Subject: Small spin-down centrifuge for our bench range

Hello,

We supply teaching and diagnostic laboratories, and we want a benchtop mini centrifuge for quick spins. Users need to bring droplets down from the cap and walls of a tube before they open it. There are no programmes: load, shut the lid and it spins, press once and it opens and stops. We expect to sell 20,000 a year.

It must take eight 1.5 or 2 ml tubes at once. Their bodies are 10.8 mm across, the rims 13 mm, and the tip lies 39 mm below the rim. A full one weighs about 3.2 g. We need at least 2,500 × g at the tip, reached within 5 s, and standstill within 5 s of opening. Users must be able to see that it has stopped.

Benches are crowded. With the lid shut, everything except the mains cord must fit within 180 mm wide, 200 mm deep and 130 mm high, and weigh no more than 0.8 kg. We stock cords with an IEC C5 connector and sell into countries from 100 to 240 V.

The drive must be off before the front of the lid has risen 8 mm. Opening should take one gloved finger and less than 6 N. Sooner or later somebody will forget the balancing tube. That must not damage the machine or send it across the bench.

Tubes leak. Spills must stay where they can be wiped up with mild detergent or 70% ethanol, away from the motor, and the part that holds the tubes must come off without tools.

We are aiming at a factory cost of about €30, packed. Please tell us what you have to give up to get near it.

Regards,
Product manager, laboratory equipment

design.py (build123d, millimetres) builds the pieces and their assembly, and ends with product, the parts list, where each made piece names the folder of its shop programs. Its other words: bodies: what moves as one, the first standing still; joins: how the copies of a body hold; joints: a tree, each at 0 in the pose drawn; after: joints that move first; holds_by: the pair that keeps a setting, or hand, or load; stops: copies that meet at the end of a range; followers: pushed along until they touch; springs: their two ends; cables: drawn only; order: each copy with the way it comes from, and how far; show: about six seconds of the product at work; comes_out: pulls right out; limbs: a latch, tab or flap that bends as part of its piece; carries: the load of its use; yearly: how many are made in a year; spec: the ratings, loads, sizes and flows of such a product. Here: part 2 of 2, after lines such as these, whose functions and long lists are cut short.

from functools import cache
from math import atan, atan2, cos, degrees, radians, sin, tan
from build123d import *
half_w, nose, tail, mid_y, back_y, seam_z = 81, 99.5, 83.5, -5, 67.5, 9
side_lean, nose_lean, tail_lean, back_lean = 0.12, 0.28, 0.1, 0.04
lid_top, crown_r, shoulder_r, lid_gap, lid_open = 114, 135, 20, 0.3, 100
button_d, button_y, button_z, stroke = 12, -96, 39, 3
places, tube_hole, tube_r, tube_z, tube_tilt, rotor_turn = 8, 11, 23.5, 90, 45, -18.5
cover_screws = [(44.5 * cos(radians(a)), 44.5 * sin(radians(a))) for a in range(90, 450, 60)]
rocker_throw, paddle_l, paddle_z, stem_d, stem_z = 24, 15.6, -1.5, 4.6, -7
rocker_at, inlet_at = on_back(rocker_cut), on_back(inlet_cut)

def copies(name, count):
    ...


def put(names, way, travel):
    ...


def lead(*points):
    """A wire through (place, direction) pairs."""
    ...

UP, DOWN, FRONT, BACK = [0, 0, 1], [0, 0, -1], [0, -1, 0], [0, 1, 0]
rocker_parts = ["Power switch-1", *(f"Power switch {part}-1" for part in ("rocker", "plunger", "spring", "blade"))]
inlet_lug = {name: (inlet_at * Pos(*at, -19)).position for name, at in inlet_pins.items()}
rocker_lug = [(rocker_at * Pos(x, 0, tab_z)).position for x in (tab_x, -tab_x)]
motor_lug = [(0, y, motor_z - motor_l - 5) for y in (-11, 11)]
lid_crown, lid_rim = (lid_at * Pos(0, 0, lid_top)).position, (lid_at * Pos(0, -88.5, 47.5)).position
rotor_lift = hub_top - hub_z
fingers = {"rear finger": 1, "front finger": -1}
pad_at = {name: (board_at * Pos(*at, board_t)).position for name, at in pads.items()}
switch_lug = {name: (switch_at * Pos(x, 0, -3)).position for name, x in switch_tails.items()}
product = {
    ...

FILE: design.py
    # The mains leads stay behind the base's partition. The plugs on the board's headers and the loose mains cord are left out
    "cables": [
        *[{"d": 1.6, "finish": f"{colour} plastic", "through": lead((lug, FRONT), (pad_at[name], UP))}
          for lug, name, colour in ((inlet_lug["live"], "live", "brown"), (inlet_lug["neutral"], "neutral", "blue"),
                                    (rocker_lug[0], "to rocker", "brown"), (rocker_lug[1], "from rocker", "brown"))],
        {"d": 1.6, "finish": "green plastic", "through": lead((inlet_lug["earth"], FRONT), ((-14, 33, 20), FRONT), (pad_at["earth"], UP))},
        *[{"d": 1.4, "finish": f"{colour} plastic", "through": lead((switch_lug[name], DOWN), ((x, -58, z), BACK), (pad_at[name], UP))}
          for name, colour, x, z in (("common", "black", -26, 13), ("drive", "blue", -22, 16), ("brake", "grey", -14, 16))],
        {"d": 1.4, "finish": "red plastic", "through": lead((motor_lug[0], DOWN), ((-2, -28, 10), FRONT), (pad_at["motor plus"], UP))},
        {"d": 1.4, "finish": "black plastic", "through": lead((motor_lug[1], DOWN), ((-12, -6, 9), FRONT), ((-13, -30, 11), FRONT), (pad_at["motor minus"], UP))},
    ],
    "order": [
        put("Housing-1", UP, 0),
        # The hub is pressed on at the bench, with the shaft's tail on the anvil; the drive then goes in, and comes out, as one
        {"group": "motor", "steps": [put("Motor plate-1", UP, 0), put(copies("Grommet", 4), DOWN, 12), put(["Motor-1", "Motor shaft-1"], DOWN, 50),
                                     put(copies("Lock washer", 2), UP, 25), put(copies("Motor screw", 2), UP, 25)]},
        {"group": "drive", "steps": [put("Motor cover-1", UP, 0), put("@motor", DOWN, 45), put(copies("Washer", 4), DOWN, 40),
                                     put(copies("Mount screw", 4), DOWN, 50), put("Hub-1", UP, 25), put("Cover ring-1", UP, 45)]},
        put("@drive", DOWN, 90), put(copies("Cover screw", len(cover_screws)), DOWN, 55),
        put(copies("Lift pin", 2), DOWN, 80), put(copies("Lift spring", 2), DOWN, 80), put(copies("Spring seat", 2), DOWN, 65), put(copies("Seat screw", 2), DOWN, 65),
        {"put": ["Latch-1"], "path": [[0, 12, 0], [0, 0, -55]]}, {"put": ["Latch spring-1"], "path": [[0, 19, 0], [0, 0, -40]]}, put("Plunger-1", DOWN, 60),
        {"group": "guide", "steps": [put("Latch guide-1", UP, 0), put(["Lid switch-1", "Lid switch button-1"], FRONT, 20), put(copies("Switch screw", 2), FRONT, 20)]},
        {"put": ["@guide"], "path": [[0, 10, 0], [0, 0, -45]]},  # the last move is along the latch spring, and squeezes it
        put(copies("Guide screw", 2), DOWN, 40), put("Board-1", DOWN, 40), put(copies("Board screw", 4), DOWN, 45),
        put(rocker_parts, [0, back_lean, -1], 30), put("Mains inlet-1", [0, back_lean, -1], 30),
        {"group": "bottom", "steps": [put("Base-1", UP, 0), put("Sole-1", DOWN, 15)]},
        put("@bottom", DOWN, 50), put(copies("Case screw", 2) + copies("Long case screw", 2), DOWN, 60),
        put("Warning label-1", UP, 45), put("Lid-1", UP, 45), put("Hinge pin-1", [1, 0, 0], 60), put("Rotor-1", UP, 20),
    ],
    "show": [{"move": {"power": rocker_throw}, "seconds": 0.4},
             {"move": {"button": stroke}, "seconds": 0.2}, {"move": {"lid": lid_open}, "seconds": 1.2}, {"move": {"button": 0}, "seconds": 0.2},
             {"move": {"spin": 2880}, "seconds": 2.8, "steady": True},
             {"move": {"button": stroke}, "seconds": 0.3}, {"move": {"lid": 0}, "seconds": 1.2}, {"move": {"button": 0}, "seconds": 0.2}],
    "carries": [{"on": ["Rotor-1"], "newtons": 25}],
    "spec": {
        "size": [2 * half_w, None, None], "grams": 620, "volts": 230, "watts": 20, "rpm": 7500, "rcf": 3200,  # at the tubes' tips, 51 from the axis
        "mates": [["Rotor-1", "tube 1.5 hole"], ["Rotor-1", "tube 2 hole"]],
        "wetted": ["Rotor-1", "Hub-1", "Housing-1", "Motor cover-1", "Cover ring-1", "Warning label-1", "Lid-1"],  # by spills and wiping only
        "meets": ["water", "ethanol"], "range_c": [4, 40],
        "acts": [
            {"act": "plug in the mains cord", "mate": "IEC C5 connector", "hold": "Housing-1", "by": ["the connector's sprung sleeves on the pins"],
             "curve": [[0, 0], [4, 2], [8, 15], [12, 15]], "source": "worked"},
            {"act": "switch on", "joint": "power", "from": 0, "to": rocker_throw, "grip": "Power switch rocker-1", "at": (rocker_at * Pos(-6, 0, 4.9)).position,
             "hold": "Housing-1", "by": ["Power switch spring-1", ["Power switch plunger-1", "Power switch blade-1"]],
             "curve": [[0, 4], [8.6, 3.1], [14, 0], [15.4, -0.7], [23.8, -1.5], [rocker_throw, 3]], "source": "worked"},
            {"act": "push the rotor on", "joint": "rotor", "from": rotor_lift, "to": 0, "grip": "Rotor-1", "at": [32, 0, 97], "hold": "Housing-1",
             "by": [["Hub-1", "Rotor-1"], *fingers], "curve": [[rotor_lift, 0], [11.5, 0], [10.7, 12], [10.4, 2.2], [0.6, 2.2], [0.3, -4], [0, 10]], "source": "worked"},
            {"act": "tube into hole", "mate": "tube 1.5", "hold": "Rotor-1", "by": ["the tube's weight and rubbing"],
             "curve": [[0, 0], [18, 0.1], [37, 0.3], [38, 2]], "source": "worked"},
            {"act": "turn the rotor to the next hole", "joint": "spin", "from": 0, "to": 360 / places, "grip": "Rotor-1", "at": [42.4, 0, 85], "hold": "Housing-1",
             "by": ["drag of the motor's brushes"], "curve": [[0, 3], [3, 2], [45, 2]], "source": "worked"},
            {"act": "shut the lid", "joint": "lid", "from": 0, "to": lid_open, "grip": "Lid-1", "at": lid_crown, "hold": "Housing-1",
             "by": [*copies("Lift spring", 2), "Latch spring-1", ["Lid-1", "Latch-1"], "the bought lid switch's spring"],
             "curve": [[0, 0.4], [36, 0], [90, -0.6], [98.3, -0.6], [98.5, 1.5], [99.8, 11], [lid_open, 5.5]], "source": "worked"},
            {"act": "key press: release the lid", "joint": "button", "from": 0, "to": stroke, "grip": "Latch-1", "at": [0, button_y, button_z], "hold": "Housing-1",
             "by": ["Latch spring-1", ["Lid-1", "Latch-1"]], "curve": [[0, 3.6], [1.5, 4.4], [1.6, 2.8], [stroke, 3.5]], "source": "worked"},
            {"act": "lift the lid", "joint": "lid", "from": 97, "to": 0, "grip": "Lid-1", "at": lid_rim, "hold": "Housing-1",
             "by": ["weight"], "curve": [[97, 0.4], [36, 0], [0, -0.3]], "source": "worked"},
            {"act": "tube from hole", "mate": "tube 1.5", "hold": "Rotor-1", "by": ["the tube's weight and rubbing"],
             "curve": [[0, 0.5], [2, 0.1], [38, 0.03]], "source": "worked"},
            {"act": "pull the rotor off", "joint": "rotor", "from": 0, "to": rotor_lift, "grip": "Rotor-1", "at": [42.4, 0, 85], "hold": "Hub-1",
             "by": [["Hub-1", "Rotor-1"], *fingers], "curve": [[0, 4], [0.4, 19], [0.6, 2.2], [10.5, 2.2], [11.5, 0.2], [rotor_lift, 0.2]], "source": "worked"},
        ],
    },
}
